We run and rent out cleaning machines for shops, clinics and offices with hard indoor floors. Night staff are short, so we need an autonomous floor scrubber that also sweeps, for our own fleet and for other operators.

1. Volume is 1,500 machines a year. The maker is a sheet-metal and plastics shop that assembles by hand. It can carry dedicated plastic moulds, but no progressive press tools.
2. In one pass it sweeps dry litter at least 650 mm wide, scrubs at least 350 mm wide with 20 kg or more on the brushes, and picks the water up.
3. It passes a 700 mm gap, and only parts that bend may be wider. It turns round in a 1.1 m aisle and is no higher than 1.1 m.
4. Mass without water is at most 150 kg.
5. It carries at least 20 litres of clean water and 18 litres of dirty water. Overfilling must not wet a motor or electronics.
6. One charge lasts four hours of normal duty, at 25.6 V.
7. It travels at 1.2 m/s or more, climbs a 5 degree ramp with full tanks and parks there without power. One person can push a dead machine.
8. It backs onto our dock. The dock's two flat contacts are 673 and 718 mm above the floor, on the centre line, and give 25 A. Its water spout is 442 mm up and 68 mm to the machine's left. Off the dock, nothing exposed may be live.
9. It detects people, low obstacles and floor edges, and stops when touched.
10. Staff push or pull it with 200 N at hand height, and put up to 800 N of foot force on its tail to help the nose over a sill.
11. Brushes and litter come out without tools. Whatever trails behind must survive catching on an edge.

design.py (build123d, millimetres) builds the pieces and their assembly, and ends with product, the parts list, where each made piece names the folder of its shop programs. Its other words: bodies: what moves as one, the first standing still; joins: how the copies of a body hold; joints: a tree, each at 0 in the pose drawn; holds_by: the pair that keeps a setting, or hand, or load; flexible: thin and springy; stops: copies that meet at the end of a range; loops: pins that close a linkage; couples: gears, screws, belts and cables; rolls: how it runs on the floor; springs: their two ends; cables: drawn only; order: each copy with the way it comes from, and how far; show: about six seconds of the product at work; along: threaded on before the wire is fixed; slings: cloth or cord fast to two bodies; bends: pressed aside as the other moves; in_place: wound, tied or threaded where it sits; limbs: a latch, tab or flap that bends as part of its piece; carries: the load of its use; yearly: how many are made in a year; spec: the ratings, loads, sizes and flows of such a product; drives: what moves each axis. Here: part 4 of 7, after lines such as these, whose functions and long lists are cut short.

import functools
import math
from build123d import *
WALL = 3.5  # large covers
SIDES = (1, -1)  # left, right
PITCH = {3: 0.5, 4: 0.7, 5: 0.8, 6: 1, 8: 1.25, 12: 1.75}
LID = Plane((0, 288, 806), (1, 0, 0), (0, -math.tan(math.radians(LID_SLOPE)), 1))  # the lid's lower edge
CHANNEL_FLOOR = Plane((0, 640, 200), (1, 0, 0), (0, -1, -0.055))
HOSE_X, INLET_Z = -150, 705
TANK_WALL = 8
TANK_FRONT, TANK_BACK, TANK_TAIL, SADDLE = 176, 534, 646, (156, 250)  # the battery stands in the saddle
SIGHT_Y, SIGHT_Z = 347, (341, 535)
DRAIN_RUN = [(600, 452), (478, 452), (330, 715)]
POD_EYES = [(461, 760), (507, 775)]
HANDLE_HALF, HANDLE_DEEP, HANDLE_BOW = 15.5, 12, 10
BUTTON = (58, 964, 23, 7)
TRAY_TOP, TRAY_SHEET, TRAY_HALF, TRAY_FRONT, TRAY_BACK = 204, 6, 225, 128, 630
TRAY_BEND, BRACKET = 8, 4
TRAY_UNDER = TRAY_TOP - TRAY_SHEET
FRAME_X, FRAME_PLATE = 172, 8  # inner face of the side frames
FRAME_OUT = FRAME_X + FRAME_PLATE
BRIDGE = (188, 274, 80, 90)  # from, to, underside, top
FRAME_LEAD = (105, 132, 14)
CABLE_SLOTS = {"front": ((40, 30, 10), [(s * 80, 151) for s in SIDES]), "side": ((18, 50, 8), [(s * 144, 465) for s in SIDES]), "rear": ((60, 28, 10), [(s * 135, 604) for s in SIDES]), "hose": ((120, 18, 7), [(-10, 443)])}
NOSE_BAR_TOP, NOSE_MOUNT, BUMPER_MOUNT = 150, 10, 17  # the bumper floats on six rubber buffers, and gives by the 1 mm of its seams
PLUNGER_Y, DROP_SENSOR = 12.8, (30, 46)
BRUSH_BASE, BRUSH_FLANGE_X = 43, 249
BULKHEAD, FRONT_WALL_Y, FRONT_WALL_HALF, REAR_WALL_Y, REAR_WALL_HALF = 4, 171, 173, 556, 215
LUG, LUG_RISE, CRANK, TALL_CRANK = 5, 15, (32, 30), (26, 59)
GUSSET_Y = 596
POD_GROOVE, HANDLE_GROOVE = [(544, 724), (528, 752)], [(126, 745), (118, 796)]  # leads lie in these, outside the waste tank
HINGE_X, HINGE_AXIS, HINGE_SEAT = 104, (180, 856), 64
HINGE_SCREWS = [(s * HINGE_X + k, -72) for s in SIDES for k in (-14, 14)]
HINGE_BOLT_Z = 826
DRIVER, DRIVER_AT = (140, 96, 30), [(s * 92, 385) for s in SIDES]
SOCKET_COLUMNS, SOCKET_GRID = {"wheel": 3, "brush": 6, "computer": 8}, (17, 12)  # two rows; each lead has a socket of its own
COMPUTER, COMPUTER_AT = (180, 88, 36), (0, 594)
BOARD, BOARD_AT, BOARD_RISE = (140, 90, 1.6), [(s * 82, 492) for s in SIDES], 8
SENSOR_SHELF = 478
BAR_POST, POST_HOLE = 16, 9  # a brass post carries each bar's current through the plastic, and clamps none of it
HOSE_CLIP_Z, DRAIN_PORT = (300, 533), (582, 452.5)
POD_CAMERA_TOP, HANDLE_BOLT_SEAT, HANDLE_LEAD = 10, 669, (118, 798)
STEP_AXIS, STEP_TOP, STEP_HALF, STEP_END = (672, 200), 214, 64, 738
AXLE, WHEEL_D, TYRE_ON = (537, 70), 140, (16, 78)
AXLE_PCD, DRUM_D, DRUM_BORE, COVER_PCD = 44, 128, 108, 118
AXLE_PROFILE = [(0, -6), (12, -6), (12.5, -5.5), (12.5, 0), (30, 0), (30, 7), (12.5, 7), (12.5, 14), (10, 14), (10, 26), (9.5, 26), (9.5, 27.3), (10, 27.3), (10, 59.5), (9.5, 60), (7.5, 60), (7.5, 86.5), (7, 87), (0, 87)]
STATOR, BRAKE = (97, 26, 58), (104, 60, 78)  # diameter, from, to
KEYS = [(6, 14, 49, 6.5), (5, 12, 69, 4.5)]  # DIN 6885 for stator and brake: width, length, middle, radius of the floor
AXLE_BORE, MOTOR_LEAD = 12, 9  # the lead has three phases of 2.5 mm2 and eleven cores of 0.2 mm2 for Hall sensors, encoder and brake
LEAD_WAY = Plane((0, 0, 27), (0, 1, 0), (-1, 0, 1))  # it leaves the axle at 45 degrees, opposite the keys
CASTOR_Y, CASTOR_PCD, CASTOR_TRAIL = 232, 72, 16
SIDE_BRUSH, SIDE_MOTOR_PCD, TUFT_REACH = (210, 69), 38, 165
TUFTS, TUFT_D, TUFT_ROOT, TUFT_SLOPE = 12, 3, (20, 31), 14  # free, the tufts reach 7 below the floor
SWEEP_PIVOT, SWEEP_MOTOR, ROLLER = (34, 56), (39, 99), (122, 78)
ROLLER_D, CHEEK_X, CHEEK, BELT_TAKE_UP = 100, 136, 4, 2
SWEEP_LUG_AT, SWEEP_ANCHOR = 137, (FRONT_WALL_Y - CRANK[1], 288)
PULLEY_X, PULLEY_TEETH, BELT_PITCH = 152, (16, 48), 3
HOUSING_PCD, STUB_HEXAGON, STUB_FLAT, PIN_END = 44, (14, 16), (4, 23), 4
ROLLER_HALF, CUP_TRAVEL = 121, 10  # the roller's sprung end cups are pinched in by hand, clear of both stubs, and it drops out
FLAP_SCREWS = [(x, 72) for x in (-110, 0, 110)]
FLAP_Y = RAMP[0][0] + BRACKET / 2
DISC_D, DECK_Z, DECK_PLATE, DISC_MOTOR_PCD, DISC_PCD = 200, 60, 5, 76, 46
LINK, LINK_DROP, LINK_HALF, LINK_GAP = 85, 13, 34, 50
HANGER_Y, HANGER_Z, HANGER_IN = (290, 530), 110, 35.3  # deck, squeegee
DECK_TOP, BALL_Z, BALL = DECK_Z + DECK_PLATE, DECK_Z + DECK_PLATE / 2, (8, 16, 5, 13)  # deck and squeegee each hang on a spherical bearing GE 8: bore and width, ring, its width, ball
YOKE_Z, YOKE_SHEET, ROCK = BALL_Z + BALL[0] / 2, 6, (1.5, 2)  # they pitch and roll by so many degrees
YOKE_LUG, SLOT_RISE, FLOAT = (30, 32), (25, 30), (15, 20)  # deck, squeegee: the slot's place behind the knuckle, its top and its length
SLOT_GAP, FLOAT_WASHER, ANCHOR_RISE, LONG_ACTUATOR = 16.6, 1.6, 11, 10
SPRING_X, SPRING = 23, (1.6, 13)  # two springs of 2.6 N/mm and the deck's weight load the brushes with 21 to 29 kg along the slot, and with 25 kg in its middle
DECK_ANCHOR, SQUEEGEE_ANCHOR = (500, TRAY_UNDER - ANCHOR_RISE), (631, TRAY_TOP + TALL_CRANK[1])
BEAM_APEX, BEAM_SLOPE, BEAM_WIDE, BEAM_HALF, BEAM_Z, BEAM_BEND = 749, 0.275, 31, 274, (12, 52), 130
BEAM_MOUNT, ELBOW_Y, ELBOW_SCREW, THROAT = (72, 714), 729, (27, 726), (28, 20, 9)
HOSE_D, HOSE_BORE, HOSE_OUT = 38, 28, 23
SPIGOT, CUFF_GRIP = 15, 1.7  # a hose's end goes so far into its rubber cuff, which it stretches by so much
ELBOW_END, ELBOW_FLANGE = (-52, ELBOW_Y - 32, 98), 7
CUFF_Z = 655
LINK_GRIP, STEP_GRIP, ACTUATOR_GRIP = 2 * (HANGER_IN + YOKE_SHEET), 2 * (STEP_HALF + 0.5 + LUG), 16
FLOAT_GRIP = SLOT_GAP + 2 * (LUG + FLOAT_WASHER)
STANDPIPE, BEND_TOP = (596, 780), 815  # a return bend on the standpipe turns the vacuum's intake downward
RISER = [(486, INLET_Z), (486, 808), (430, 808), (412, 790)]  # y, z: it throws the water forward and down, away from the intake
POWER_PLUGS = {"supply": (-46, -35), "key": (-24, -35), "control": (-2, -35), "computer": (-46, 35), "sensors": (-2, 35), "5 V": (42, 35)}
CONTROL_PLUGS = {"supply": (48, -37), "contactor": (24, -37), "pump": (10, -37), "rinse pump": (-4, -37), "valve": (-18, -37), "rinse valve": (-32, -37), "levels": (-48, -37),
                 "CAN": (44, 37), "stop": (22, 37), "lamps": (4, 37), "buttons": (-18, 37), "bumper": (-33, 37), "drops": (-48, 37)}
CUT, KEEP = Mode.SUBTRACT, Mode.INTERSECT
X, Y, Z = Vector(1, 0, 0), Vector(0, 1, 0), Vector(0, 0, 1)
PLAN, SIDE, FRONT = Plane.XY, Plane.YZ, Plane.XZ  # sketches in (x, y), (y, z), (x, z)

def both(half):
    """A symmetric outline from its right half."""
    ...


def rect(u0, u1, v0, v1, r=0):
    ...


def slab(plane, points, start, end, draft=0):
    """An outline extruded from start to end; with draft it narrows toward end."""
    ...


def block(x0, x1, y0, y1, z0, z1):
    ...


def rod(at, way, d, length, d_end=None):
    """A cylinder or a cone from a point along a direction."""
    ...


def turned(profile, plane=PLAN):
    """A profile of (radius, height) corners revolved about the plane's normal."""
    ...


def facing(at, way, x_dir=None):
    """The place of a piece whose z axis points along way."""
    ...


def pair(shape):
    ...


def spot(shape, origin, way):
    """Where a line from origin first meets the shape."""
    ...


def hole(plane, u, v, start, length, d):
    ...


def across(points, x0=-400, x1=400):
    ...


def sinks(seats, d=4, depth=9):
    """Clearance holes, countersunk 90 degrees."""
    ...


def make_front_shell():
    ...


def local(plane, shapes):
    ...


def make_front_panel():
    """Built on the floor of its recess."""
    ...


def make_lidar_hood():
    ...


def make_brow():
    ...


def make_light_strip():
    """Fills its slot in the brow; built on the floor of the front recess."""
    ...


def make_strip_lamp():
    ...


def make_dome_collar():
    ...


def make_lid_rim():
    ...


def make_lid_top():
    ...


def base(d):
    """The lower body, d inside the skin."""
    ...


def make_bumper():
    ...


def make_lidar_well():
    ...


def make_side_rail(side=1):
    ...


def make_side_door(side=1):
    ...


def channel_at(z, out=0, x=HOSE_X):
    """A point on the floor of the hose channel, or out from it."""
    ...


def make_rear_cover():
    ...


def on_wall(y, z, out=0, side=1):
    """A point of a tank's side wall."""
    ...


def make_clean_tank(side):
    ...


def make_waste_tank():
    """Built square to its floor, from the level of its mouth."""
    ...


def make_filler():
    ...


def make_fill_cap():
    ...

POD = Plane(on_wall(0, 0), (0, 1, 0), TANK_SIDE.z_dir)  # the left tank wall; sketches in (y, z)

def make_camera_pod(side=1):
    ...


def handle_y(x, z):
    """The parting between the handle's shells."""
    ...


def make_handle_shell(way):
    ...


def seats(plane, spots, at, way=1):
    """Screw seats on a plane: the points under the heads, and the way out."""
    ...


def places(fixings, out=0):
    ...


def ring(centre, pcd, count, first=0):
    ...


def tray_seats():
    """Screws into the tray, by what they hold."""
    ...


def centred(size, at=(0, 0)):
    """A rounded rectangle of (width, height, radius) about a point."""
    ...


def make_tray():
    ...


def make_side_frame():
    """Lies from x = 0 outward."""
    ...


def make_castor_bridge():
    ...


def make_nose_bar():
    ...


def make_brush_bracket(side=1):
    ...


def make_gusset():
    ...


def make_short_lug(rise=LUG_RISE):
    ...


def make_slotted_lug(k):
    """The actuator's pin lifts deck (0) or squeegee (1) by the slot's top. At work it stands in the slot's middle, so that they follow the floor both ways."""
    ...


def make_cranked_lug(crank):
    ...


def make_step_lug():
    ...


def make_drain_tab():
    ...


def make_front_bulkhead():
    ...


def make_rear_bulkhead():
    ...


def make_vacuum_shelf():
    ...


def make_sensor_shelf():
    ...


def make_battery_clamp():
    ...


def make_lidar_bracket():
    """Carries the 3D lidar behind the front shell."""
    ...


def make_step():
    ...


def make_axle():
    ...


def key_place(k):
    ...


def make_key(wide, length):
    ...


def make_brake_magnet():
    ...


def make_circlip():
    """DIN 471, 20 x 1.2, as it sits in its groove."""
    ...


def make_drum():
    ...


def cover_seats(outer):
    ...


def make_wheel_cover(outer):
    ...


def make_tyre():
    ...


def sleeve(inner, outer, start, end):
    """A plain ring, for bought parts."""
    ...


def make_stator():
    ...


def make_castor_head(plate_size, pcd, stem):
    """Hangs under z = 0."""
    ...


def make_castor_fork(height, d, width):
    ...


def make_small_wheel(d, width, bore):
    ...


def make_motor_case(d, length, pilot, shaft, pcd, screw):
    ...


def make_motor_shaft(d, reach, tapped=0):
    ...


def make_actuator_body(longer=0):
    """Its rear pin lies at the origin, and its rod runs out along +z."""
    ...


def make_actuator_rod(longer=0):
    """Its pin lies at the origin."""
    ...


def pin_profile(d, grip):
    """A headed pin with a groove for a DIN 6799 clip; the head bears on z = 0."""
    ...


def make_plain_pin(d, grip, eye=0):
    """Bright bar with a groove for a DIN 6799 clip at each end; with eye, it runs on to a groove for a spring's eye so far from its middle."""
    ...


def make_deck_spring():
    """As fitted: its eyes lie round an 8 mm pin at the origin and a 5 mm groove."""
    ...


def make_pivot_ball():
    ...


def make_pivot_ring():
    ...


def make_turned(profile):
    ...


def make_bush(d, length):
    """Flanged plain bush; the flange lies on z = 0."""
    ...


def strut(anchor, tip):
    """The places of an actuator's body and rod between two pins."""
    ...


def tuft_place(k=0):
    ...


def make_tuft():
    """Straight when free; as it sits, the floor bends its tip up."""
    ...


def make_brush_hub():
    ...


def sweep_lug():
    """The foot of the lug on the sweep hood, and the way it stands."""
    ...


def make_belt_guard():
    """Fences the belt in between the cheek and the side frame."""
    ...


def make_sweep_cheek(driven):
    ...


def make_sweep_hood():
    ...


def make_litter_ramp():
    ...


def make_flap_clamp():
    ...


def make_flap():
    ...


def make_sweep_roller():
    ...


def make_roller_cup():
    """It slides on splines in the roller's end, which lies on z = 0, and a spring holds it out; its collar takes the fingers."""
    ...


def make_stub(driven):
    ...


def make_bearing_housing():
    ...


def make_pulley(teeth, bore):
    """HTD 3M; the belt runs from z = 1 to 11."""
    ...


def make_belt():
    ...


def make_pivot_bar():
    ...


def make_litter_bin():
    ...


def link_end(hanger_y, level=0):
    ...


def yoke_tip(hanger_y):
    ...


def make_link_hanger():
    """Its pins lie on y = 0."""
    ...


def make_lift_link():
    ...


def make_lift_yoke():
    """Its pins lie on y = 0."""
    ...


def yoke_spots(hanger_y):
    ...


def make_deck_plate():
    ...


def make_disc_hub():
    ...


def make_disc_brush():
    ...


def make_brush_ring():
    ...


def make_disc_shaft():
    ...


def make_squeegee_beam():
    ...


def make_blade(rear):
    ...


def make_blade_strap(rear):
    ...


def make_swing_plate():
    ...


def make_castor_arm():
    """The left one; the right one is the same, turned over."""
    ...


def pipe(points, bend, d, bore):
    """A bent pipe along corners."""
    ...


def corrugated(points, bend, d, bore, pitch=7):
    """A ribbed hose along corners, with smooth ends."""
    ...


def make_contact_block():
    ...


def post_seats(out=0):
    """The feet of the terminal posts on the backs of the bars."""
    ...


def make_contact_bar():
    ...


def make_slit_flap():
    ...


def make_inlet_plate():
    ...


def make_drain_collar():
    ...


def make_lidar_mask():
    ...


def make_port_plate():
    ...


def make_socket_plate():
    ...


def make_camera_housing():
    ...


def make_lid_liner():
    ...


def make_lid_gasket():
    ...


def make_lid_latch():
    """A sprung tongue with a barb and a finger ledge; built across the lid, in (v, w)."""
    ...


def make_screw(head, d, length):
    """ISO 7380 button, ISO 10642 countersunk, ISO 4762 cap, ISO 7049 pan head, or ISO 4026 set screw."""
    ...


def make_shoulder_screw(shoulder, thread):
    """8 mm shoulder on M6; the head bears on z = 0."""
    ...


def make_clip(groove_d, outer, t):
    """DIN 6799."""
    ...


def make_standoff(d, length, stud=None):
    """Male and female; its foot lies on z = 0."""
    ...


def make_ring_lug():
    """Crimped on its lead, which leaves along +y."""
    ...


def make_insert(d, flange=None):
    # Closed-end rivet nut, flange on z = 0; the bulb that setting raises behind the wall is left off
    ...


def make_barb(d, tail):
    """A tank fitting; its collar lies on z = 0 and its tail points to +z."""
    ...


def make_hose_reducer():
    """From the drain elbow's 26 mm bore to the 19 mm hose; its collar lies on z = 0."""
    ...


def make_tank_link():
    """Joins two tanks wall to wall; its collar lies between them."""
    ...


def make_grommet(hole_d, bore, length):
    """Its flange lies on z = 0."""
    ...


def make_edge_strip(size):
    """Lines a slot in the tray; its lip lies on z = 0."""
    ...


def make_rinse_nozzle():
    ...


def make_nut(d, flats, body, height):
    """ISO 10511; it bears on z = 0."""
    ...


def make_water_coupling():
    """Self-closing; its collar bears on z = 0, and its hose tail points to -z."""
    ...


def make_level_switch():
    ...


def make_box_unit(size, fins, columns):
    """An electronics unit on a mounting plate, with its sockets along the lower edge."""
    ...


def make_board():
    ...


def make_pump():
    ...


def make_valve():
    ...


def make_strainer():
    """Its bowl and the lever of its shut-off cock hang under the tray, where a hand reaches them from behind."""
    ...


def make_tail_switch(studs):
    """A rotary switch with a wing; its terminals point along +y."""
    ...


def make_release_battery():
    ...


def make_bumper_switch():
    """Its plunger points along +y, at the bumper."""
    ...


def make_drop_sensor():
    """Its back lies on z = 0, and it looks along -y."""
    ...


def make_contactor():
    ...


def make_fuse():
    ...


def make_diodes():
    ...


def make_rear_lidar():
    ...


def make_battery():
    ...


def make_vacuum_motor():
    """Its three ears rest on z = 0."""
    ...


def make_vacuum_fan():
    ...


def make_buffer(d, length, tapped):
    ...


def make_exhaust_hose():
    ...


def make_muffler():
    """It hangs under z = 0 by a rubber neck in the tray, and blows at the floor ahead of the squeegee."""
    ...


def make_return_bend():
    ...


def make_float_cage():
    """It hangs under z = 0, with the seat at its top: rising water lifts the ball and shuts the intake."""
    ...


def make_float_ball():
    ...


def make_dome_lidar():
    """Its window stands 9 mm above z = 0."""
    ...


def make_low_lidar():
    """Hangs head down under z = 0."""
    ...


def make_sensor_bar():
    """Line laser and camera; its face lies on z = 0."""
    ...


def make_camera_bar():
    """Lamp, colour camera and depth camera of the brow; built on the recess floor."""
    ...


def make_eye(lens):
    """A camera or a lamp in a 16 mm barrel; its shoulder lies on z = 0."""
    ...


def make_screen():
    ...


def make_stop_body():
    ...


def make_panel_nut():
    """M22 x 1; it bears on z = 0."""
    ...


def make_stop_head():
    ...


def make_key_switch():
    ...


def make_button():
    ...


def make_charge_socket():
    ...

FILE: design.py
def make_speaker():
    return make_turned([(0, -2), (14, -1), (17, -1), (17, 0), (20, 0), (20, -4), (12, -12), (12, -20), (0, -20)])


def make_hinge_leaf(fixed):
    """A friction hinge on the x axis: its fixed leaf hangs down, its other one reaches back under the lid."""
    y, z = HINGE_AXIS
    with BuildPart() as p:
        if fixed:
            add([block(-22, 22, -5, -1, HINGE_BOLT_Z - z - 8, -10), block(-8, 8, -5, -1, -11, -2), rod((-8, 0, 0), X, 10, 16), rod((-22, 0, 0), X, 5, 44)])
            add([rod((s * 14, -9, HINGE_BOLT_Z - z), Y, 4, 12) for s in SIDES], mode=CUT)
        else:
            _, v, w = Vector(0, HINGE_SCREWS[0][1], HINGE_SEAT) - local(LID, Vector(0, y, z))
            add([block(-22, 22, 7, v + 8, w - 4, w), *pair(across([(0, 3), (9, w), (9, w - 4), (0, -4)], 8.2, 22)), *pair(rod((8.2, 0, 0), X, 10, 13.8))])
            add([rod((-30, 0, 0), X, 5, 60), *(hole(PLAN, s * 14, v, -12, 14, 4.5) for s in SIDES)], mode=CUT)
    return p.part


def make_knob(d, height, rise, screw, length):
    """A knurled or lobed knob on a stud; its collar bears on z = 0."""
    with BuildPart() as p:
        add(turned([(0, -length), (screw / 2, -length), (screw / 2, 0), (screw, 0), (screw, rise), (d / 2, rise), (d / 2, rise + height, 2), (0, rise + height)]))
        with BuildSketch(PLAN.offset(rise)):
            with PolarLocations(d / 2 + 1, 12):
                Circle(1.8)
        extrude(amount=height, mode=CUT)
    return p.part


def make_wing_knob():
    with BuildPart() as p:
        add([rod((0, 0, 0), Z, 16, 14), slab(PLAN, both([(0, -10, 20), (22, -6, 4), (22, 6, 4), (0, 10, 20)]), 13, 22, 4)])
        add(rod((0, 0, -1), Z, 8, 24), mode=CUT)
    return p.part


def make_catch():
    with BuildPart() as p:
        add([turned([(0, -11.5), (2.5, -11.5), (2.5, 0), (4.8, 0), (4.8, 12), (0, 12)]), slab(PLAN, rect(-9, 9, -7, 7, 2), 11.5, 19, 6)])
    return p.part


def make_blade_lever():
    # Screws hold the blades' straps, so the release levers have no cams; the knob beside them only clamps a castor arm, and the castors' stems set the trim
    with BuildPart() as p:
        add(slab(FRONT, [(-8, 0), (26, 0), (28, 13, 2), (6, 8), (6, 3), (-8, 3)], -6, 6))
        add(hole(PLAN, 0, 0, -1, 5, 4.5), mode=CUT)
    return p.part


def make_hose_clip():
    with BuildPart() as p:
        add([facing((0, 0, HOSE_OUT), Y) * sleeve(HOSE_D, HOSE_D + 5, -6, 6), block(-7, 7, -6, 6, 0, 3.9), rod((0, 0, 0), -Z, 4, 10)])
        add(block(-15, 15, -7, 7, HOSE_OUT + 5, 60), mode=CUT)
    return p.part


def make_cuff_clip():
    """The cuff's axis is its y axis."""
    with BuildPart() as p:
        add([facing((0, 0, 0), Y) * sleeve(32, 36, -6, 6), block(-6, 6, -6, 6, -20, -16.1)])
        add([block(-13, 13, -7, 7, 5, 60), *sinks([(Vector(0, 0, -16.2), Z)])], mode=CUT)
    return p.part


def make_squeegee_elbow():
    top, flange = BEAM_Z[1], both([(0, ELBOW_Y - 23, 18), (36, ELBOW_Y - 11, 6), (34, ELBOW_Y + 5, 6), (0, ELBOW_Y + 23, 18)])
    with BuildPart() as p:
        add([pipe([(0, ELBOW_Y, top + 3), (0, ELBOW_Y, ELBOW_END[2]), ELBOW_END], 30, 40, HOSE_BORE), slab(PLAN, flange, top, top + ELBOW_FLANGE) - hole(PLAN, 0, ELBOW_Y, top + 3, 30, 30)])
        add([slab(PLAN, centred(THROAT, (0, ELBOW_Y)), top - 1, top + 3), rod(ELBOW_END, -elbow_way(), HOSE_D - 5 - CUFF_GRIP, SPIGOT)], mode=CUT)
        add([hole(PLAN, s * ELBOW_SCREW[0], ELBOW_SCREW[1], top - 1, ELBOW_FLANGE + 2, 4) for s in SIDES], mode=CUT)
    return p.part


def elbow_way():
    return (Vector(*ELBOW_END) - Vector(0, ELBOW_Y, ELBOW_END[2])).normalized()


def make_suction_hose():
    start = Vector(*ELBOW_END) - elbow_way() * SPIGOT
    return corrugated([start, start + elbow_way() * 90, channel_at(152, HOSE_OUT), channel_at(CUFF_Z + SPIGOT - 0.2, HOSE_OUT)], 50, HOSE_D, HOSE_BORE)


def make_inlet_elbow():
    start, up = channel_at(CUFF_Z, HOSE_OUT), CHANNEL_FLOOR.y_dir
    corner = start + up * ((INLET_Z - start.Z) / up.Z)
    with BuildPart() as p:
        add(pipe([start, corner, (HOSE_X, TANK_BACK + 2, INLET_Z)], 24, HOSE_D, HOSE_BORE + 2))
        add(rod(start, up, HOSE_D - 5 - CUFF_GRIP, SPIGOT), mode=CUT)
    return p.part


def make_inlet_riser():
    """Its flange is welded to the inside of the tank's wall, so that no push fit lies under the water."""
    y, spigot = TANK_BACK - TANK_WALL, (HOSE_BORE + 2 + CUFF_GRIP) / 2
    with BuildPart() as p:
        add(pipe([(HOSE_X, y - 2, INLET_Z), *((HOSE_X, *corner) for corner in RISER)], 24, HOSE_D, HOSE_BORE + 2))
        add(turned([(14, -3), (25, -3), (25, 0), (HOSE_D / 2, 0), (HOSE_D / 2, TANK_WALL), (spigot, TANK_WALL), (spigot, TANK_WALL + 2 + SPIGOT), (14, TANK_WALL + 2 + SPIGOT)], Plane((HOSE_X, y, INLET_Z), z_dir=Y)))
    return p.part


def drain_line():
    """The drain hose from its elbow to its cuff, and the cuff's direction."""
    (_, z), corner, end = DRAIN_RUN
    points = [on_wall(512, z, 7, -1), on_wall(*corner, 7, -1), on_wall(*end, 7, -1)]
    way = (points[2] - points[1]).normalized()
    return [*points[:2], points[2] - way * 80], way


def make_drain_hose():
    points, way = drain_line()
    with BuildPart() as p:
        add(corrugated([points[0] + Y * SPIGOT, *points[1:]], 45, HOSE_D - 2, HOSE_BORE - 2))
        add(facing(points[-1], way) * turned([(13, -1), (19, -1), (19, 30), (16, 33), (16, 68), (0, 68), (0, 64), (13, 64)]))
    return p.part


def make_drain_elbow():
    start, (y, z) = drain_line()[0][0], DRAIN_PORT
    with BuildPart() as p:
        add(pipe([start, (start.X, y, start.Z), (-REAR_WALL_HALF + 18, y, start.Z)], 20, 32, HOSE_BORE - 2))
        add(facing(start, Y) * sleeve(30, 39, 0, 34))
        add(rod(start, Y, HOSE_D - 7 - CUFF_GRIP, SPIGOT), mode=CUT)
    return p.part


def make_sight_elbow():
    """Its collar lies on z = 0 and its socket points along +y."""
    with BuildPart() as p:
        add([turned([(0, -8), (6, -8), (6, 0), (9.5, 0), (9.5, 4), (7, 4), (7, 19, 2), (0, 19)]), rod((0, 0, 12), Y, 11, 18)])
        add([rod((0, 0, -9), Z, 7, 25), rod((0, 0, 12), Y, 5, 20), rod((0, 10, 12), Y, 9, 10)], mode=CUT)
    return p.part


# ---------- Places
def wheel_at(side):
    return facing((side * FRAME_OUT, *AXLE), X * side, Z)


def roller_end(side):
    return facing((side * (CHEEK_X + CHEEK), *ROLLER), X * side, Y * side)


def pod_at(side):
    return facing((side * POD.origin.X, 0, 0), (side * POD.z_dir.X, 0, POD.z_dir.Z), Y * side)


def on_front(x, z, y):
    return facing((x, y, z), -Y, X)


def on_back(x, z):
    return facing((x, REAR_WALL_Y + BULKHEAD, z), Y, X)


def post_ends():
    """The ends of the two charging leads, in their ring lugs."""
    return [at + way * 3.3 - X * s * 18 for s, (at, way) in zip((-1, 1), post_seats(BAR_POST))]


def drop_seats():
    """On the inside of the bumper's face."""
    room = base(WALL)
    at = lambda x, z: spot(room, (x, -50, z), Y)
    x, z = DROP_SENSOR
    return [(at(s * x, z), (at(s * x, z + 5) - at(s * x, z - 5)).cross(at(s * x + 5, z) - at(s * x - 5, z)).normalized()) for s in SIDES]


def button_at(side):
    x, z = side * BUTTON[0], BUTTON[1]
    return facing((x, handle_y(x, z) - HANDLE_DEEP + 0.5, z), -Y, X)


def link_pins(hanger_y, level):
    return (hanger_y, HANGER_Z + level * LINK_GAP), link_end(hanger_y, level)


def clip_place(grip, at, mouth, side=-1):
    return facing((side * (grip / 2 + 0.2), *at), X * side, mouth)


def carried(place, fixings):
    plane = Plane(place)
    return [(plane.from_local_coords(at), plane.from_local_coords(way) - plane.origin) for at, way in fixings]


def raised(fixings, by):
    return [(at + way * by, way) for at, way in fixings]


def tapped(d, spots, start, end):
    return [{"male": False, "d": d, "pitch": PITCH[d], "from": [u, v, start], "to": [u, v, end]} for u, v in spots]


def standoff_threads(d, length, stud=None, deep=None):
    return [{"male": True, "d": d, "pitch": PITCH[d], "from": [0, 0, 0], "to": [0, 0, -(stud or d + 1)]}, *tapped(d, [(0, 0)], length, length - (deep or min(length - 1, 10)))]


def span(name, first, last):
    return [f"{name}-{k}" for k in range(first, last + 1)]


def put(names, way=Z, travel=60, **more):
    return {"put": [names] if isinstance(names, str) else names, "from": list(Vector(way).normalized()), "travel": travel, **more}


def moves(names, *shifts):
    """A step whose piece leaves its place by several straight moves."""
    return {"put": [names] if isinstance(names, str) else names, "path": [list(shift) for shift in shifts]}


def driven(names, fixings, travel=35):
    """The steps that put fasteners in, each along its own axis."""
    ways = {}
    for name, (_, way) in zip(names, fixings):
        ways.setdefault(tuple(round(v, 5) for v in way), []).append(name)
    return [put(group, way, travel) for way, group in ways.items()]


def joined(how, host, *others):
    return [[name, host, how] for other in others for name in ([other] if isinstance(other, str) else other)]


def hinge(name, on, moves, at, axis, **more):
    return {"name": name, "type": "hinge", "on": on, "moves": moves, "at": list(at), "axis": list(axis), **more}


def stroke(name, pair, anchor, tip, limits, **more):
    way = (Vector(0, *tip) - Vector(0, *anchor)).normalized()
    return {"name": f"{name} lift", "type": "slide", "on": f"{name} actuator", "moves": f"{name} rod", "at": list(Vector(0, *anchor) + way * 70), "axis": list(way), "range": limits, "holds_by": pair, **more}


def at_work(name, k, anchor):
    """The joints' values with the tool on a level floor and the actuator's pin in the middle of its slot."""
    y, z = yoke_tip(HANGER_Y[k])
    return {f"{name} lift": round(math.dist(anchor, (y, z - FLOAT[k] / 2)) - math.dist(anchor, (y, z)), 1), f"{name} float.slide": FLOAT[k] / 2}


def floating(name, k, on, pin):
    return {"name": f"{name} float", "type": "turn-slide", "on": on, "moves": pin, "at": [0, *yoke_tip(HANGER_Y[k])], "axis": [0, 0, -1], "about": [1, 0, 0], "range": [0, FLOAT[k]], "holds_by": "load"}


def rocking(name, k, on, moves, turn, after):
    """The floor sets its pitch and roll."""
    return {"name": name, "type": "ball", "on": on, "moves": moves, "at": [*yoke_spots(HANGER_Y[k])[0], BALL_Z], "axis": [0, 0, 1],
            "range": {"tilt": [-ROCK[0], ROCK[0]], "lean": [-ROCK[1], ROCK[1]], "turn": [-turn, turn]}, "holds_by": "load", "after": after}


def lead(d, finish, *points):
    """A cable or hose through points; a point that isn't on the frame has its body's name before it."""
    named = [(p[0], Vector(*p[1:])) if isinstance(tuple(p)[0], str) else ("frame", Vector(*p)) for p in points]
    ways = [(b - a).normalized() for (_, a), (_, b) in zip(named, named[1:])]
    steps = [(b - a).length for (_, a), (_, b) in zip(named, named[1:])]
    turns = [ways[0], *((a * p + b * q).normalized() for a, b, p, q in zip(ways, ways[1:], steps, steps[1:])), ways[-1]]
    return {"d": d, "finish": finish, "through": [[body, list(at), list(way)] for (body, at), way in zip(named, turns)]}


# ---------- Harness
def socket(unit, k):
    """Out of the k-th socket under a driver or the computer."""
    at, size = (COMPUTER_AT, COMPUTER) if unit == "computer" else (DRIVER_AT[unit == "brush"], DRIVER)
    x, y, z = at[0] + SOCKET_GRID[0] * (k // 2 - (SOCKET_COLUMNS[unit] - 1) / 2), FRONT_WALL_Y - 16 + SOCKET_GRID[1] * (k % 2 - 0.5), at[1] - size[1] / 2 - 2
    drop = 5 * (k % 2)
    return [(x, y, z), (x, y - 6, z - 9 - drop), (x, y - 25, z - 16 - drop)]


def port(k):
    return socket("computer", k)


def plug(board, name):
    """Out of a plug on the power board (0) or the control board (1)."""
    (x, z), (u, v) = BOARD_AT[board], (POWER_PLUGS, CONTROL_PLUGS)[board][name]
    face = FRONT_WALL_Y - BOARD_RISE - BOARD[2]
    return [(x + u, face, z + v), (x + u, face - 16, z + v), (x + u, face - 36, z + v - 12)]


def upward(side, k):
    """From the boards up past the computer and the sensor bar."""
    x = side * (98 + 6 * k)
    return [(x - side * 14, 124, 534), (x, 140, 566), (x, 158, 620), (x, 158, 690)]


def lane(side, k, to):
    """From the front bay through the tray, and back under it in lane k."""
    column, row = k % 4, k // 4
    x, y = side * (68 + 8 * column), 142 + 6 * row
    run = [(side * (149 + 6 * column), at, 192.5 - 6 * row) for at in (226, 262, to - 24, to)]
    return [(x - side * 10, y - 28, 300), (x, y - 3, 240), (x, y, 198), (x + side * 16, y + 12, 178), (x + side * 56, y + 36, 180), *run]

def through_frame(side, lift):
    """From the front bay out through a side frame's grommet."""
    y, z, _ = FRAME_LEAD
    return [*lane(side, 15, 0)[:3], (side * 114, 144, 183), (side * 150, 122, 171), (side * 158, y + 2, z + 6 + lift), (side * 170, y, z + lift), (side * 182, y, z + lift)]


def to_saddle(side, k):
    """On from the front bay, up into the clean tank's saddle."""
    x, y = side * (141 + 6 * (k % 2)), 450 + 7 * (k // 2 % 5)
    return [*lane(side, k, 380), (x, y - 24, 180), (x, y, 201), (x, y + 2, 245)]


def to_rear(side, k, top):
    """On from the front bay, up behind the rear bulkhead."""
    x, y = side * (116 + 11 * (k % 4)), 597 + 5 * (k // 4)
    return [*lane(side, k, 510), (x, y - 26, 180), (x, y, 201), (x, y, 250), (x - side * 20, y - 4, 400), (x - side * 40, y - 18, top)]


def to_head(side, k, x):
    """On from the front bay, up under the waste tank's head."""
    return [*to_rear(side, k, 620), (x, 594, 690)]


def into_axle(side):
    y, z = AXLE
    inside = seen_on(wheel_at(side), (0, 0, -14), (0, 0, 2), (0, 0, 16), (-2.2, 0, 27.8)) + seen_on(wheel_at(side) * LEAD_WAY.location, (0, 0, 12), (0, 0, 24), (0, 0, 42))
    return [(side * 142, y - 54, 164), (side * 122, y - 30, z + 50), (side * 124, y - 8, z + 14), (side * 146, y, z), *inside]


def on_body(body, *points):
    return [(body, *p) for p in points]


def actuator_lead(body, anchor, tip, at=30):
    """The end of a lead on an actuator's motor."""
    frame = Plane(strut(anchor, tip)[0])
    return on_body(body, *(tuple(frame.from_local_coords((44 + out, 0, at))) for out in (16, 0)))


def seen_on(plane, *points):
    return [tuple(Plane(plane).from_local_coords(p)) for p in points]


def into_pod(side):
    """Round the tank's head, and up a groove of its side wall."""
    (y, z), (u, v) = POD_GROOVE[1], POD_EYES[0]
    way = [(side * 128, 586, 732), (side * 190, 574, 734), (side * 220, 558, 722), *(tuple(on_wall(*at, -3.2, side)) for at in ((542, 728), (533, 743)))]
    return way + seen_on(pod_at(side), *((side * a, b, c) for a, b, c in ((y, z + 2, -1), (y - 12, z + 6, 4), (u + 30, v - 4, 5), (u + 10, v, 6))))


def into_handle(side):
    x, z = HANDLE_LEAD
    tail = [(116, 632, 743), (124.4, 642.2, 754), (121.8, 642.8, 772), (119.2, 643.4, 789), (x, 648, z - 1), (x + 1, 657, z)]
    grip = [(134, 804), (153, 822), (165, 848), (158, 882), (152, 914), (143, 935), (129, 950), (104, 959), (81, BUTTON[1])]
    return [(side * 106, 612, 732), *((side * a, b, c) for a, b, c in tail), *((side * a, handle_y(a, b) - 3.5, b) for a, b in grip)]


if __name__ == "__main__":
    button_screw_m3x6 = make_screw("button", 3, 6)
    button_screw_m3x8 = make_screw("button", 3, 8)
    button_screw_m3x10 = make_screw("button", 3, 10)
    button_screw_m4x8 = make_screw("button", 4, 8)
    button_screw_m4x10 = make_screw("button", 4, 10)
    button_screw_m4x12 = make_screw("button", 4, 12)
    button_screw_m4x16 = make_screw("button", 4, 16)
    button_screw_m5x10 = make_screw("button", 5, 10)
    button_screw_m5x12 = make_screw("button", 5, 12)
    button_screw_m6x8 = make_screw("button", 6, 8)
    button_screw_m6x10 = make_screw("button", 6, 10)
    button_screw_m6x12 = make_screw("button", 6, 12)
    button_screw_m6x16 = make_screw("button", 6, 16)
    countersunk_screw_m3x16 = make_screw("sunk", 3, 16)
    countersunk_screw_m4x12 = make_screw("sunk", 4, 12)
    countersunk_screw_m3x12 = make_screw("sunk", 3, 12)
    cap_screw_m4x6 = make_screw("cap", 4, 6)
    cap_screw_m5x8 = make_screw("cap", 5, 8)
    cap_screw_m6x14 = make_screw("cap", 6, 14)
    cap_screw_m6x30 = make_screw("cap", 6, 30)
    tapping_screw_2_9x9_5 = make_screw("pan", 2.9, 9.5)
    tapping_screw_2_9x13 = make_screw("pan", 2.9, 13)
    tapping_screw_4_2x13 = make_screw("pan", 4.2, 13)
    tapping_screw_4_2x16 = make_screw("pan", 4.2, 16)
    set_screw_m4x6 = make_screw("set", 4, 6)
    set_screw_m5x25 = make_screw("set", 5, 25)
    standoff_m3x8 = make_standoff(3, 8)
    standoff_m4x12 = make_standoff(4, 12)
    bumper_buffer = make_buffer(12, BUMPER_MOUNT, 9)
    nose_buffer = make_buffer(12, NOSE_MOUNT, 6)
    standoff_m4x20 = make_standoff(4, 20)
    standoff_m4x33 = make_standoff(4, 33)
    standoff_m4x40 = make_standoff(4, 40)
    standoff_m4x45 = make_standoff(4, 45)
    standoff_m5x80 = make_standoff(5, 80)
    standoff_m6x21 = make_standoff(6, 21)
    tank_insert_m4 = make_insert(4)
    tank_insert_m6 = make_insert(6)
    handle_insert = make_insert(6, 20)
    terminal_post = make_standoff(4, BAR_POST, 4)
    ring_lug = make_ring_lug()
    lug_washer = sleeve(4.3, 9, 0, 0.5)
    clip_7 = make_clip(7, 14, 0.9)
    clip_5 = make_clip(5, 11, 0.7)
    link_bush = make_bush(8, 5.5)
    pivot_bush = make_bush(10, 7)
    lock_nut_m4 = make_nut(4, 7, 3.2, 5)
    lock_nut_m6 = make_nut(6, 10, 5.2, 7)
    wave_washer = sleeve(8.4, 16, 0, 0.5)
    shoulder_screw_8x8 = make_shoulder_screw(BALL[0], YOKE_SHEET)
    shoulder_screw_8x30 = make_shoulder_screw(30, 11)
    tray = make_tray()
    side_frame = make_side_frame()
    castor_bridge = make_castor_bridge()
    nose_bar = make_nose_bar()
    left_brush_bracket = make_brush_bracket()
    right_brush_bracket = make_brush_bracket(-1)
    gusset = make_gusset()
    short_lug = make_short_lug()
    anchor_lug = make_short_lug(ANCHOR_RISE)
    cranked_lug = make_cranked_lug(CRANK)
    tall_lug = make_cranked_lug(TALL_CRANK)
    deck_lug = make_slotted_lug(0)
    slotted_lug = make_slotted_lug(1)
    step_lug = make_step_lug()
    drain_tab = make_drain_tab()
    front_bulkhead = make_front_bulkhead()
    rear_bulkhead = make_rear_bulkhead()
    vacuum_shelf = make_vacuum_shelf()
    sensor_shelf = make_sensor_shelf()
    battery_clamp = make_battery_clamp()
    lidar_bracket = make_lidar_bracket()
    step = make_step()
    drive_cheek = make_sweep_cheek(True)
    idler_cheek = make_sweep_cheek(False)
    sweep_hood = make_sweep_hood()
    litter_ramp = make_litter_ramp()
    link_hanger = make_link_hanger()
    lift_yoke = make_lift_yoke()
    step_pin = make_plain_pin(8, STEP_GRIP)
    front_edge_strip = make_edge_strip(CABLE_SLOTS["front"][0])
    side_edge_strip = make_edge_strip(CABLE_SLOTS["side"][0])
    rear_edge_strip = make_edge_strip(CABLE_SLOTS["rear"][0])
    hose_edge_strip = make_edge_strip(CABLE_SLOTS["hose"][0])
    frame_grommet = make_grommet(FRAME_LEAD[2], 9, FRAME_PLATE)
    axle = make_axle()
    drum = make_drum()
    inner_wheel_cover = make_wheel_cover(False)
    outer_wheel_cover = make_wheel_cover(True)
    tyre = make_tyre()
    hub_stator = make_stator()
    magnet_ring = sleeve(STATOR[0] + 1, DRUM_BORE - 0.06, STATOR[1] + 2, STATOR[2])
    brake_magnet = make_brake_magnet()
    brake_disc = sleeve(40, BRAKE[0] - 13, BRAKE[2] - 5.8, BRAKE[2])
    stator_key = make_key(*KEYS[0][:2])
    brake_key = make_key(*KEYS[1][:2])
    axle_circlip = make_circlip()
    lead_bush = sleeve(MOTOR_LEAD + 1.5, AXLE_BORE + 0.04, 4, 13)
    axle_grommet = make_grommet(AXLE_BORE, MOTOR_LEAD, 9)
    bearing_6004_inner = sleeve(20, 27, 0, 12)
    bearing_6004_outer = sleeve(27.1, 42, 0, 12)
    bearing_6002_inner = sleeve(15, 20.4, 0, 9)
    bearing_6002_outer = sleeve(20.5, 32, 0, 9)
    bearing_6001_inner = sleeve(12, 17.1, 0, 8)
    bearing_6001_outer = sleeve(17.2, 28, 0, 8)
    shaft_seal = sleeve(25, 35, 8.3, 13.3)
    castor_plate = make_castor_head(64, CASTOR_PCD, 0)
    castor_fork = make_castor_fork(BRIDGE[2], 60, 30)
    castor_wheel = make_small_wheel(60, 30, 6.1)
    side_brush_motor = make_motor_case(52, 72, 26, 10, SIDE_MOTOR_PCD, 4)
    side_brush_shaft = make_motor_shaft(10, 20, 4)
    brush_hub = make_brush_hub()
    tuft = make_tuft()
    brush_knob = make_knob(20, 3.5, 0.5, 4, 12)
    sweep_flap = make_flap()
    flap_clamp = make_flap_clamp()
    sweep_roller = make_sweep_roller()
    roller_cup = make_roller_cup()
    drive_stub = make_stub(True)
    idler_stub = make_stub(False)
    bearing_housing = make_bearing_housing()
    pivot_spacer = sleeve(10.2, 14, 0, 30.5)
    pivot_bar = make_pivot_bar()
    sweep_motor = make_motor_case(52, 100, 22, 6, SIDE_MOTOR_PCD, 4)
    sweep_motor_shaft = make_motor_shaft(6, 35)
    motor_pulley = make_pulley(PULLEY_TEETH[0], 6)
    roller_pulley = make_pulley(PULLEY_TEETH[1], 10)
    belt_guard = make_belt_guard()
    belt = make_belt()
    litter_bin = make_litter_bin()
    actuator = make_actuator_body()
    actuator_rod = make_actuator_rod()
    long_actuator = make_actuator_body(LONG_ACTUATOR)
    long_actuator_rod = make_actuator_rod(LONG_ACTUATOR)
    float_washer = sleeve(6.4, 18, 0, FLOAT_WASHER)
    actuator_pin = make_turned(pin_profile(6, ACTUATOR_GRIP))
    float_pin = make_plain_pin(6, FLOAT_GRIP)
    spring_pin = make_plain_pin(6, FLOAT_GRIP, SPRING_X)
    deck_spring = make_deck_spring()
    pivot_ball = make_pivot_ball()
    pivot_ring = make_pivot_ring()
    link_pin = make_plain_pin(8, LINK_GRIP)
    lift_link = make_lift_link()
    deck_plate = make_deck_plate()
    disc_motor = make_motor_case(90, 86, 45, 15, DISC_MOTOR_PCD, 5)
    disc_motor_shaft = make_disc_shaft()
    disc_hub = make_disc_hub()
    disc_brush = make_disc_brush()
    brush_ring = make_brush_ring()
    hub_magnet = sleeve(0, 10, 0, 4)
    hose_tail_8 = make_barb(12, 22)
    swing_plate = make_swing_plate()
    squeegee_beam = make_squeegee_beam()
    rear_blade = make_blade(True)
    rear_strap = make_blade_strap(True)
    front_blade = make_blade(False)
    front_strap = make_blade_strap(False)
    castor_arm = make_castor_arm()
    trim_knob = make_knob(32, 11, 27, 5, 10)
    beam_knob = make_knob(28, 12, 3, 6, 16)
    blade_lever = make_blade_lever()
    tail_castor_stem = make_castor_head(32, 0, 27)
    tail_castor_fork = make_castor_fork(BEAM_Z[1], 38, 16)
    tail_castor_wheel = make_small_wheel(38, 16, 6.1)
    wing_knob = make_wing_knob()
    end_roller = make_small_wheel(61, 24, 8.2)
    roller_spacer = sleeve(8.2, 16, 0, 5.6)
    squeegee_elbow = make_squeegee_elbow()
    suction_hose = make_suction_hose()
    battery = make_battery()
    pump = make_pump()
    water_valve = make_valve()
    strainer = make_strainer()
    contactor = make_contactor()
    main_fuse = make_fuse()
    charge_diodes = make_diodes()
    battery_isolator = make_tail_switch(8)
    release_switch = make_tail_switch(5)
    release_battery = make_release_battery()
    bumper_switch = make_bumper_switch()
    drop_sensor = make_drop_sensor()
    wheel_driver = make_box_unit(DRIVER, 13, SOCKET_COLUMNS["wheel"])
    brush_driver = make_box_unit(DRIVER, 13, SOCKET_COLUMNS["brush"])
    computer = make_box_unit(COMPUTER, 18, SOCKET_COLUMNS["computer"])
    power_board = make_board()
    control_board = make_board()
    vacuum_motor = make_vacuum_motor()
    vacuum_fan = make_vacuum_fan()
    rubber_mount = make_buffer(15, 15, 7)
    vacuum_sleeve = sleeve(38, 46, 0, 26)
    exhaust_hose = make_exhaust_hose()
    muffler = make_muffler()
    standpipe = sleeve(34, 40, 0, STANDPIPE[1] - STANDPIPE[0])
    return_bend = make_return_bend()
    float_cage = make_float_cage()
    float_ball = make_float_ball()
    rear_lidar = make_rear_lidar()
    left_clean_tank = make_clean_tank(1)
    right_clean_tank = make_clean_tank(-1)
    waste_tank = make_waste_tank()
    filler = make_filler()
    fill_cap = make_fill_cap()
    tank_link = make_tank_link()
    rinse_nozzle = make_rinse_nozzle()
    hose_tail_19 = make_barb(25, 30)
    level_switch = make_level_switch()
    sight_elbow = make_sight_elbow()
    sight_tube = sleeve(6, 9, 10, (on_wall(0, SIGHT_Z[1]) - on_wall(0, SIGHT_Z[0])).length - 10)
    inlet_elbow = make_inlet_elbow()
    inlet_riser = make_inlet_riser()
    drain_hose = make_drain_hose()
    drain_elbow = make_drain_elbow()
    hose_reducer = make_hose_reducer()
    cuff_clip = make_cuff_clip()
    front_shell = make_front_shell()
    front_panel = make_front_panel()
    lidar_hood = make_lidar_hood()
    brow = make_brow()
    dome_collar = make_dome_collar()
    bumper = make_bumper()
    lidar_well = make_lidar_well()
    left_rail = make_side_rail()
    right_rail = make_side_rail(-1)
    left_door = make_side_door()
    right_door = make_side_door(-1)
    rear_cover = make_rear_cover()
    left_pod = make_camera_pod()
    right_pod = make_camera_pod(-1)
    contact_block = make_contact_block()
    port_plate = make_port_plate()
    socket_plate = make_socket_plate()
    camera_housing = make_camera_housing()
    light_strip = make_light_strip()
    strip_lamp = make_strip_lamp()
    door_magnet = sleeve(0, 10, 0, 4)
    door_catch = make_catch()
    lidar_3d = make_dome_lidar()
    low_lidar = make_low_lidar()
    sensor_bar = make_sensor_bar()
    camera_bar = make_camera_bar()
    camera = make_eye(9)
    lamp = make_eye(14)
    contact_bar = make_contact_bar()
    slit_flap = make_slit_flap()
    inlet_plate = make_inlet_plate()
    drain_collar = make_drain_collar()
    lidar_mask = make_lidar_mask()
    charge_socket = make_charge_socket()
    key_switch = make_key_switch()
    speaker = make_speaker()
    hose_clip = make_hose_clip()
    handle_front = make_handle_shell(-1)
    handle_back = make_handle_shell(1)
    drive_button = make_button()
    lid_rim = make_lid_rim()
    lid_top = make_lid_top()
    lid_liner = make_lid_liner()
    lid_gasket = make_lid_gasket()
    lid_latch = make_lid_latch()
    screen = make_screen()
    stop_switch = make_stop_body()
    stop_button = make_stop_head()
    water_coupling = make_water_coupling()
    panel_nut = make_panel_nut()
    hinge_foot = make_hinge_leaf(True)
    hinge_leaf = make_hinge_leaf(False)
    assembly = Compound(children=[
        Location() * tray,  # Tray-1
        Pos(FRAME_X, 0, 0) * side_frame,  # Left frame-1
        Pos(-FRAME_OUT, 0, 0) * side_frame,  # Right frame-1
        Location() * castor_bridge,  # Castor bridge-1
        Location() * nose_bar,  # Nose bar-1
        Location() * left_brush_bracket,  # Left brush bracket-1
        Location() * right_brush_bracket,  # Right brush bracket-1
        *[place * gusset for place in [facing((s * FRAME_OUT, GUSSET_Y + s * LUG / 2, TRAY_UNDER), -Y * s, X * s) for s in SIDES]],  # Gusset
        facing((LUG / 2, DECK_ANCHOR[0], TRAY_UNDER), -X, Y) * anchor_lug,  # Anchor lug-1
        facing((-LUG / 2, SQUEEGEE_ANCHOR[0] - TALL_CRANK[0], TRAY_TOP), X, Y) * tall_lug,  # Tall lug-1
        facing((LUG / 2, FRONT_WALL_Y, SWEEP_ANCHOR[1] + CRANK[0]), -X, -Z) * cranked_lug,  # Cranked lug-1
        *[place * step_lug for place in [facing((x, 0, 0), X, Y) for x in (STEP_HALF + 0.5, -STEP_HALF - 0.5 - LUG)]],  # Step lug
        Location() * front_bulkhead,  # Front bulkhead-1
        Location() * rear_bulkhead,  # Rear bulkhead-1
        Location() * vacuum_shelf,  # Vacuum shelf-1
        Pos(0, 0, SENSOR_SHELF - BULKHEAD) * sensor_shelf,  # Sensor shelf-1
        facing((-REAR_WALL_HALF + 8, 0, 0), X, Y) * drain_tab,  # Drain tab-1
        *[place * button_screw_m6x10 for place in places(tray_seats()["walls"][:2])],  # Button screw M6x10
        *[place * button_screw_m6x10 for place in places(tray_seats()["walls"][2:])],  # Button screw M6x10
        Location() * step,  # Step-1
        *[place * wave_washer for place in places([(Vector(s * STEP_HALF, *STEP_AXIS), X * s) for s in SIDES])],  # Wave washer
        *[place * front_edge_strip for place in [Pos(*at, TRAY_TOP) for at in CABLE_SLOTS["front"][1]]],  # Front edge strip
        *[place * side_edge_strip for place in [Pos(*at, TRAY_TOP) for at in CABLE_SLOTS["side"][1]]],  # Side edge strip
        *[place * rear_edge_strip for place in [Pos(*at, TRAY_TOP) for at in CABLE_SLOTS["rear"][1]]],  # Rear edge strip
        *[place * hose_edge_strip for place in [Pos(*at, TRAY_TOP) for at in CABLE_SLOTS["hose"][1]]],  # Hose edge strip
        *[place * frame_grommet for place in places([(Vector(s * FRAME_X, *FRAME_LEAD[:2]), -X * s) for s in SIDES])],  # Frame grommet
        facing((0, *STEP_AXIS), X) * step_pin,  # Step pin-1
        *[place * clip_7 for place in [clip_place(STEP_GRIP, STEP_AXIS, -Y, s) for s in SIDES]],  # Clip 7
        wheel_at(1) * axle,  # Axle-1
        wheel_at(1) * hub_stator,  # Hub stator-1
        wheel_at(1) * brake_magnet,  # Brake magnet-1
        wheel_at(1) * key_place(0) * stator_key,  # Stator key-1
        wheel_at(1) * key_place(1) * brake_key,  # Brake key-1
        wheel_at(1) * Pos(0, 0, STATOR[1] + 0.05) * axle_circlip,  # Axle circlip-1
        wheel_at(1) * LEAD_WAY.location * lead_bush,  # Lead bush-1
        wheel_at(1) * facing((0, 0, AXLE_PROFILE[0][1]), -Z) * axle_grommet,  # Axle grommet-1
        wheel_at(1) * drum,  # Drum-1
        wheel_at(1) * inner_wheel_cover,  # Inner wheel cover-1
        wheel_at(1) * outer_wheel_cover,  # Outer wheel cover-1
        wheel_at(1) * tyre,  # Tyre-1
        wheel_at(1) * magnet_ring,  # Magnet ring-1
        wheel_at(1) * brake_disc,  # Brake disc-1
        wheel_at(1) * shaft_seal,  # Shaft seal-1
        wheel_at(1) * Pos(0, 0, STATOR[1] - 12) * bearing_6004_inner,  # Bearing 6004 inner-1
        wheel_at(1) * Pos(0, 0, STATOR[1] - 12) * bearing_6004_outer,  # Bearing 6004 outer-1
        wheel_at(1) * Pos(0, 0, BRAKE[2]) * bearing_6002_inner,  # Bearing 6002 inner-1
        wheel_at(1) * Pos(0, 0, BRAKE[2]) * bearing_6002_outer,  # Bearing 6002 outer-1
        *[place * countersunk_screw_m3x16 for place in places(carried(wheel_at(1), cover_seats(True)))],  # Countersunk screw M3x16
        *[place * countersunk_screw_m3x12 for place in places(carried(wheel_at(1), cover_seats(False)))],  # Countersunk screw M3x12
        *[place * cap_screw_m6x14 for place in places(seats(SIDE, ring(AXLE, AXLE_PCD, 4, 45), 1 * FRAME_X, -1))],  # Cap screw M6x14
        wheel_at(-1) * axle,  # Axle-2
        wheel_at(-1) * hub_stator,  # Hub stator-2
        wheel_at(-1) * brake_magnet,  # Brake magnet-2
        wheel_at(-1) * key_place(0) * stator_key,  # Stator key-2
        wheel_at(-1) * key_place(1) * brake_key,  # Brake key-2
        wheel_at(-1) * Pos(0, 0, STATOR[1] + 0.05) * axle_circlip,  # Axle circlip-2
        wheel_at(-1) * LEAD_WAY.location * lead_bush,  # Lead bush-2
        wheel_at(-1) * facing((0, 0, AXLE_PROFILE[0][1]), -Z) * axle_grommet,  # Axle grommet-2
        wheel_at(-1) * drum,  # Drum-2
        wheel_at(-1) * inner_wheel_cover,  # Inner wheel cover-2
        wheel_at(-1) * outer_wheel_cover,  # Outer wheel cover-2
        wheel_at(-1) * tyre,  # Tyre-2
        wheel_at(-1) * magnet_ring,  # Magnet ring-2
        wheel_at(-1) * brake_disc,  # Brake disc-2
        wheel_at(-1) * shaft_seal,  # Shaft seal-2
        wheel_at(-1) * Pos(0, 0, STATOR[1] - 12) * bearing_6004_inner,  # Bearing 6004 inner-2
        wheel_at(-1) * Pos(0, 0, STATOR[1] - 12) * bearing_6004_outer,  # Bearing 6004 outer-2
        wheel_at(-1) * Pos(0, 0, BRAKE[2]) * bearing_6002_inner,  # Bearing 6002 inner-2
        wheel_at(-1) * Pos(0, 0, BRAKE[2]) * bearing_6002_outer,  # Bearing 6002 outer-2
        *[place * countersunk_screw_m3x16 for place in places(carried(wheel_at(-1), cover_seats(True)))],  # Countersunk screw M3x16
        *[place * countersunk_screw_m3x12 for place in places(carried(wheel_at(-1), cover_seats(False)))],  # Countersunk screw M3x12
        *[place * cap_screw_m6x14 for place in places(seats(SIDE, ring(AXLE, AXLE_PCD, 4, 45), -1 * FRAME_X, 1))],  # Cap screw M6x14
        Pos(0, CASTOR_Y, BRIDGE[2]) * castor_plate,  # Castor plate-1
        Pos(0, CASTOR_Y, BRIDGE[2]) * castor_fork,  # Castor fork-1
        facing((0, CASTOR_Y + CASTOR_TRAIL, 30), X) * castor_wheel,  # Castor wheel-1
        *[place * button_screw_m6x12 for place in places(seats(PLAN, ring((0, CASTOR_Y), CASTOR_PCD, 4, 45), BRIDGE[2] - 4, -1))],  # Button screw M6x12
        Pos(1 * SIDE_BRUSH[0], SIDE_BRUSH[1], BRUSH_BASE + BRACKET) * side_brush_motor,  # Side brush motor-1
        Pos(1 * SIDE_BRUSH[0], SIDE_BRUSH[1], BRUSH_BASE + BRACKET) * Rot(0, 0, 4) * side_brush_shaft,  # Side brush shaft-1
        Pos(1 * SIDE_BRUSH[0], SIDE_BRUSH[1], 0) * Rot(0, 0, 4) * brush_hub,  # Brush hub-1
        *[place * tuft for place in [Pos(1 * SIDE_BRUSH[0], SIDE_BRUSH[1], 0) * Rot(0, 0, 4) * tuft_place(k) for k in range(TUFTS)]],  # Tuft
        *[place * button_screw_m4x10 for place in places(seats(PLAN, ring((1 * SIDE_BRUSH[0], SIDE_BRUSH[1]), SIDE_MOTOR_PCD, 4, 45), BRUSH_BASE, -1))],  # Button screw M4x10
        *[place * brush_knob for place in places(seats(PLAN, [(1 * SIDE_BRUSH[0], SIDE_BRUSH[1])], 23, -1))],  # Brush knob
        Pos(-1 * SIDE_BRUSH[0], SIDE_BRUSH[1], BRUSH_BASE + BRACKET) * side_brush_motor,  # Side brush motor-2
        Pos(-1 * SIDE_BRUSH[0], SIDE_BRUSH[1], BRUSH_BASE + BRACKET) * Rot(0, 0, 15) * side_brush_shaft,  # Side brush shaft-2
        Pos(-1 * SIDE_BRUSH[0], SIDE_BRUSH[1], 0) * Rot(0, 0, 15) * brush_hub,  # Brush hub-2
        *[place * tuft for place in [Pos(-1 * SIDE_BRUSH[0], SIDE_BRUSH[1], 0) * Rot(0, 0, 15) * tuft_place(k) for k in range(TUFTS)]],  # Tuft
        *[place * button_screw_m4x10 for place in places(seats(PLAN, ring((-1 * SIDE_BRUSH[0], SIDE_BRUSH[1]), SIDE_MOTOR_PCD, 4, 45), BRUSH_BASE, -1))],  # Button screw M4x10
        *[place * brush_knob for place in places(seats(PLAN, [(-1 * SIDE_BRUSH[0], SIDE_BRUSH[1])], 23, -1))],  # Brush knob

        facing((CHEEK_X, 0, 0), X, Y) * drive_cheek,  # Drive cheek-1
        facing((-CHEEK_X - CHEEK, 0, 0), X, Y) * idler_cheek,  # Idler cheek-1
        Location() * sweep_hood,  # Sweep hood-1
        Location() * litter_ramp,  # Litter ramp-1
        facing(sweep_lug()[0] - X * LUG / 2, X, sweep_lug()[1].cross(X)) * short_lug,  # Short lug-1
        Pos(0, FLAP_Y + 2, 0) * FRONT.location * sweep_flap,  # Sweep flap-1
        Pos(0, FLAP_Y + 3.5, 0) * FRONT.location * flap_clamp,  # Flap clamp-1
        *[place * button_screw_m4x8 for place in places(seats(FRONT, FLAP_SCREWS, -FLAP_Y - 3.5, -1))],  # Button screw M4x8
        facing((0, *ROLLER), X, Y) * sweep_roller,  # Sweep roller-1
        *[place * roller_cup for place in [facing((s * ROLLER_HALF, *ROLLER), X * s, Y * s) for s in SIDES]],  # Roller cup
        roller_end(1) * drive_stub,  # Drive stub-1
        roller_end(-1) * idler_stub,  # Idler stub-1
        roller_end(1) * bearing_housing,  # Bearing housing-1
        roller_end(1) * bearing_6001_inner,  # Bearing 6001 inner-1
        roller_end(1) * bearing_6001_outer,  # Bearing 6001 outer-1
        *[place * button_screw_m4x8 for place in places(seats(SIDE, ring(ROLLER, HOUSING_PCD, 3, 90), 1 * (CHEEK_X + CHEEK + 4), 1))],  # Button screw M4x8
        facing((1 * (CHEEK_X + CHEEK), *SWEEP_PIVOT), 1 * X) * pivot_bush,  # Pivot bush-1
        roller_end(-1) * bearing_housing,  # Bearing housing-2
        roller_end(-1) * bearing_6001_inner,  # Bearing 6001 inner-2
        roller_end(-1) * bearing_6001_outer,  # Bearing 6001 outer-2
        *[place * button_screw_m4x8 for place in places(seats(SIDE, ring(ROLLER, HOUSING_PCD, 3, 90), -1 * (CHEEK_X + CHEEK + 4), -1))],  # Button screw M4x8
        facing((-1 * (CHEEK_X + CHEEK), *SWEEP_PIVOT), -1 * X) * pivot_bush,  # Pivot bush-2
        facing((1 * FRAME_X, *SWEEP_PIVOT), -1 * X) * pivot_spacer,  # Pivot spacer-1
        facing((-1 * FRAME_X, *SWEEP_PIVOT), 1 * X) * pivot_spacer,  # Pivot spacer-2
        facing((0, *SWEEP_PIVOT), X) * pivot_bar,  # Pivot bar-1
        *[place * button_screw_m6x16 for place in places([(Vector(s * FRAME_OUT, *SWEEP_PIVOT), X * s) for s in SIDES])],  # Button screw M6x16
        facing((CHEEK_X, *SWEEP_MOTOR), -X, Y) * sweep_motor,  # Sweep motor-1
        facing((CHEEK_X, *SWEEP_MOTOR), -X, Y) * sweep_motor_shaft,  # Sweep motor shaft-1
        *[place * button_screw_m4x10 for place in places(seats(SIDE, ring(SWEEP_MOTOR, SIDE_MOTOR_PCD, 4, 45), CHEEK_X + CHEEK))],  # Button screw M4x10
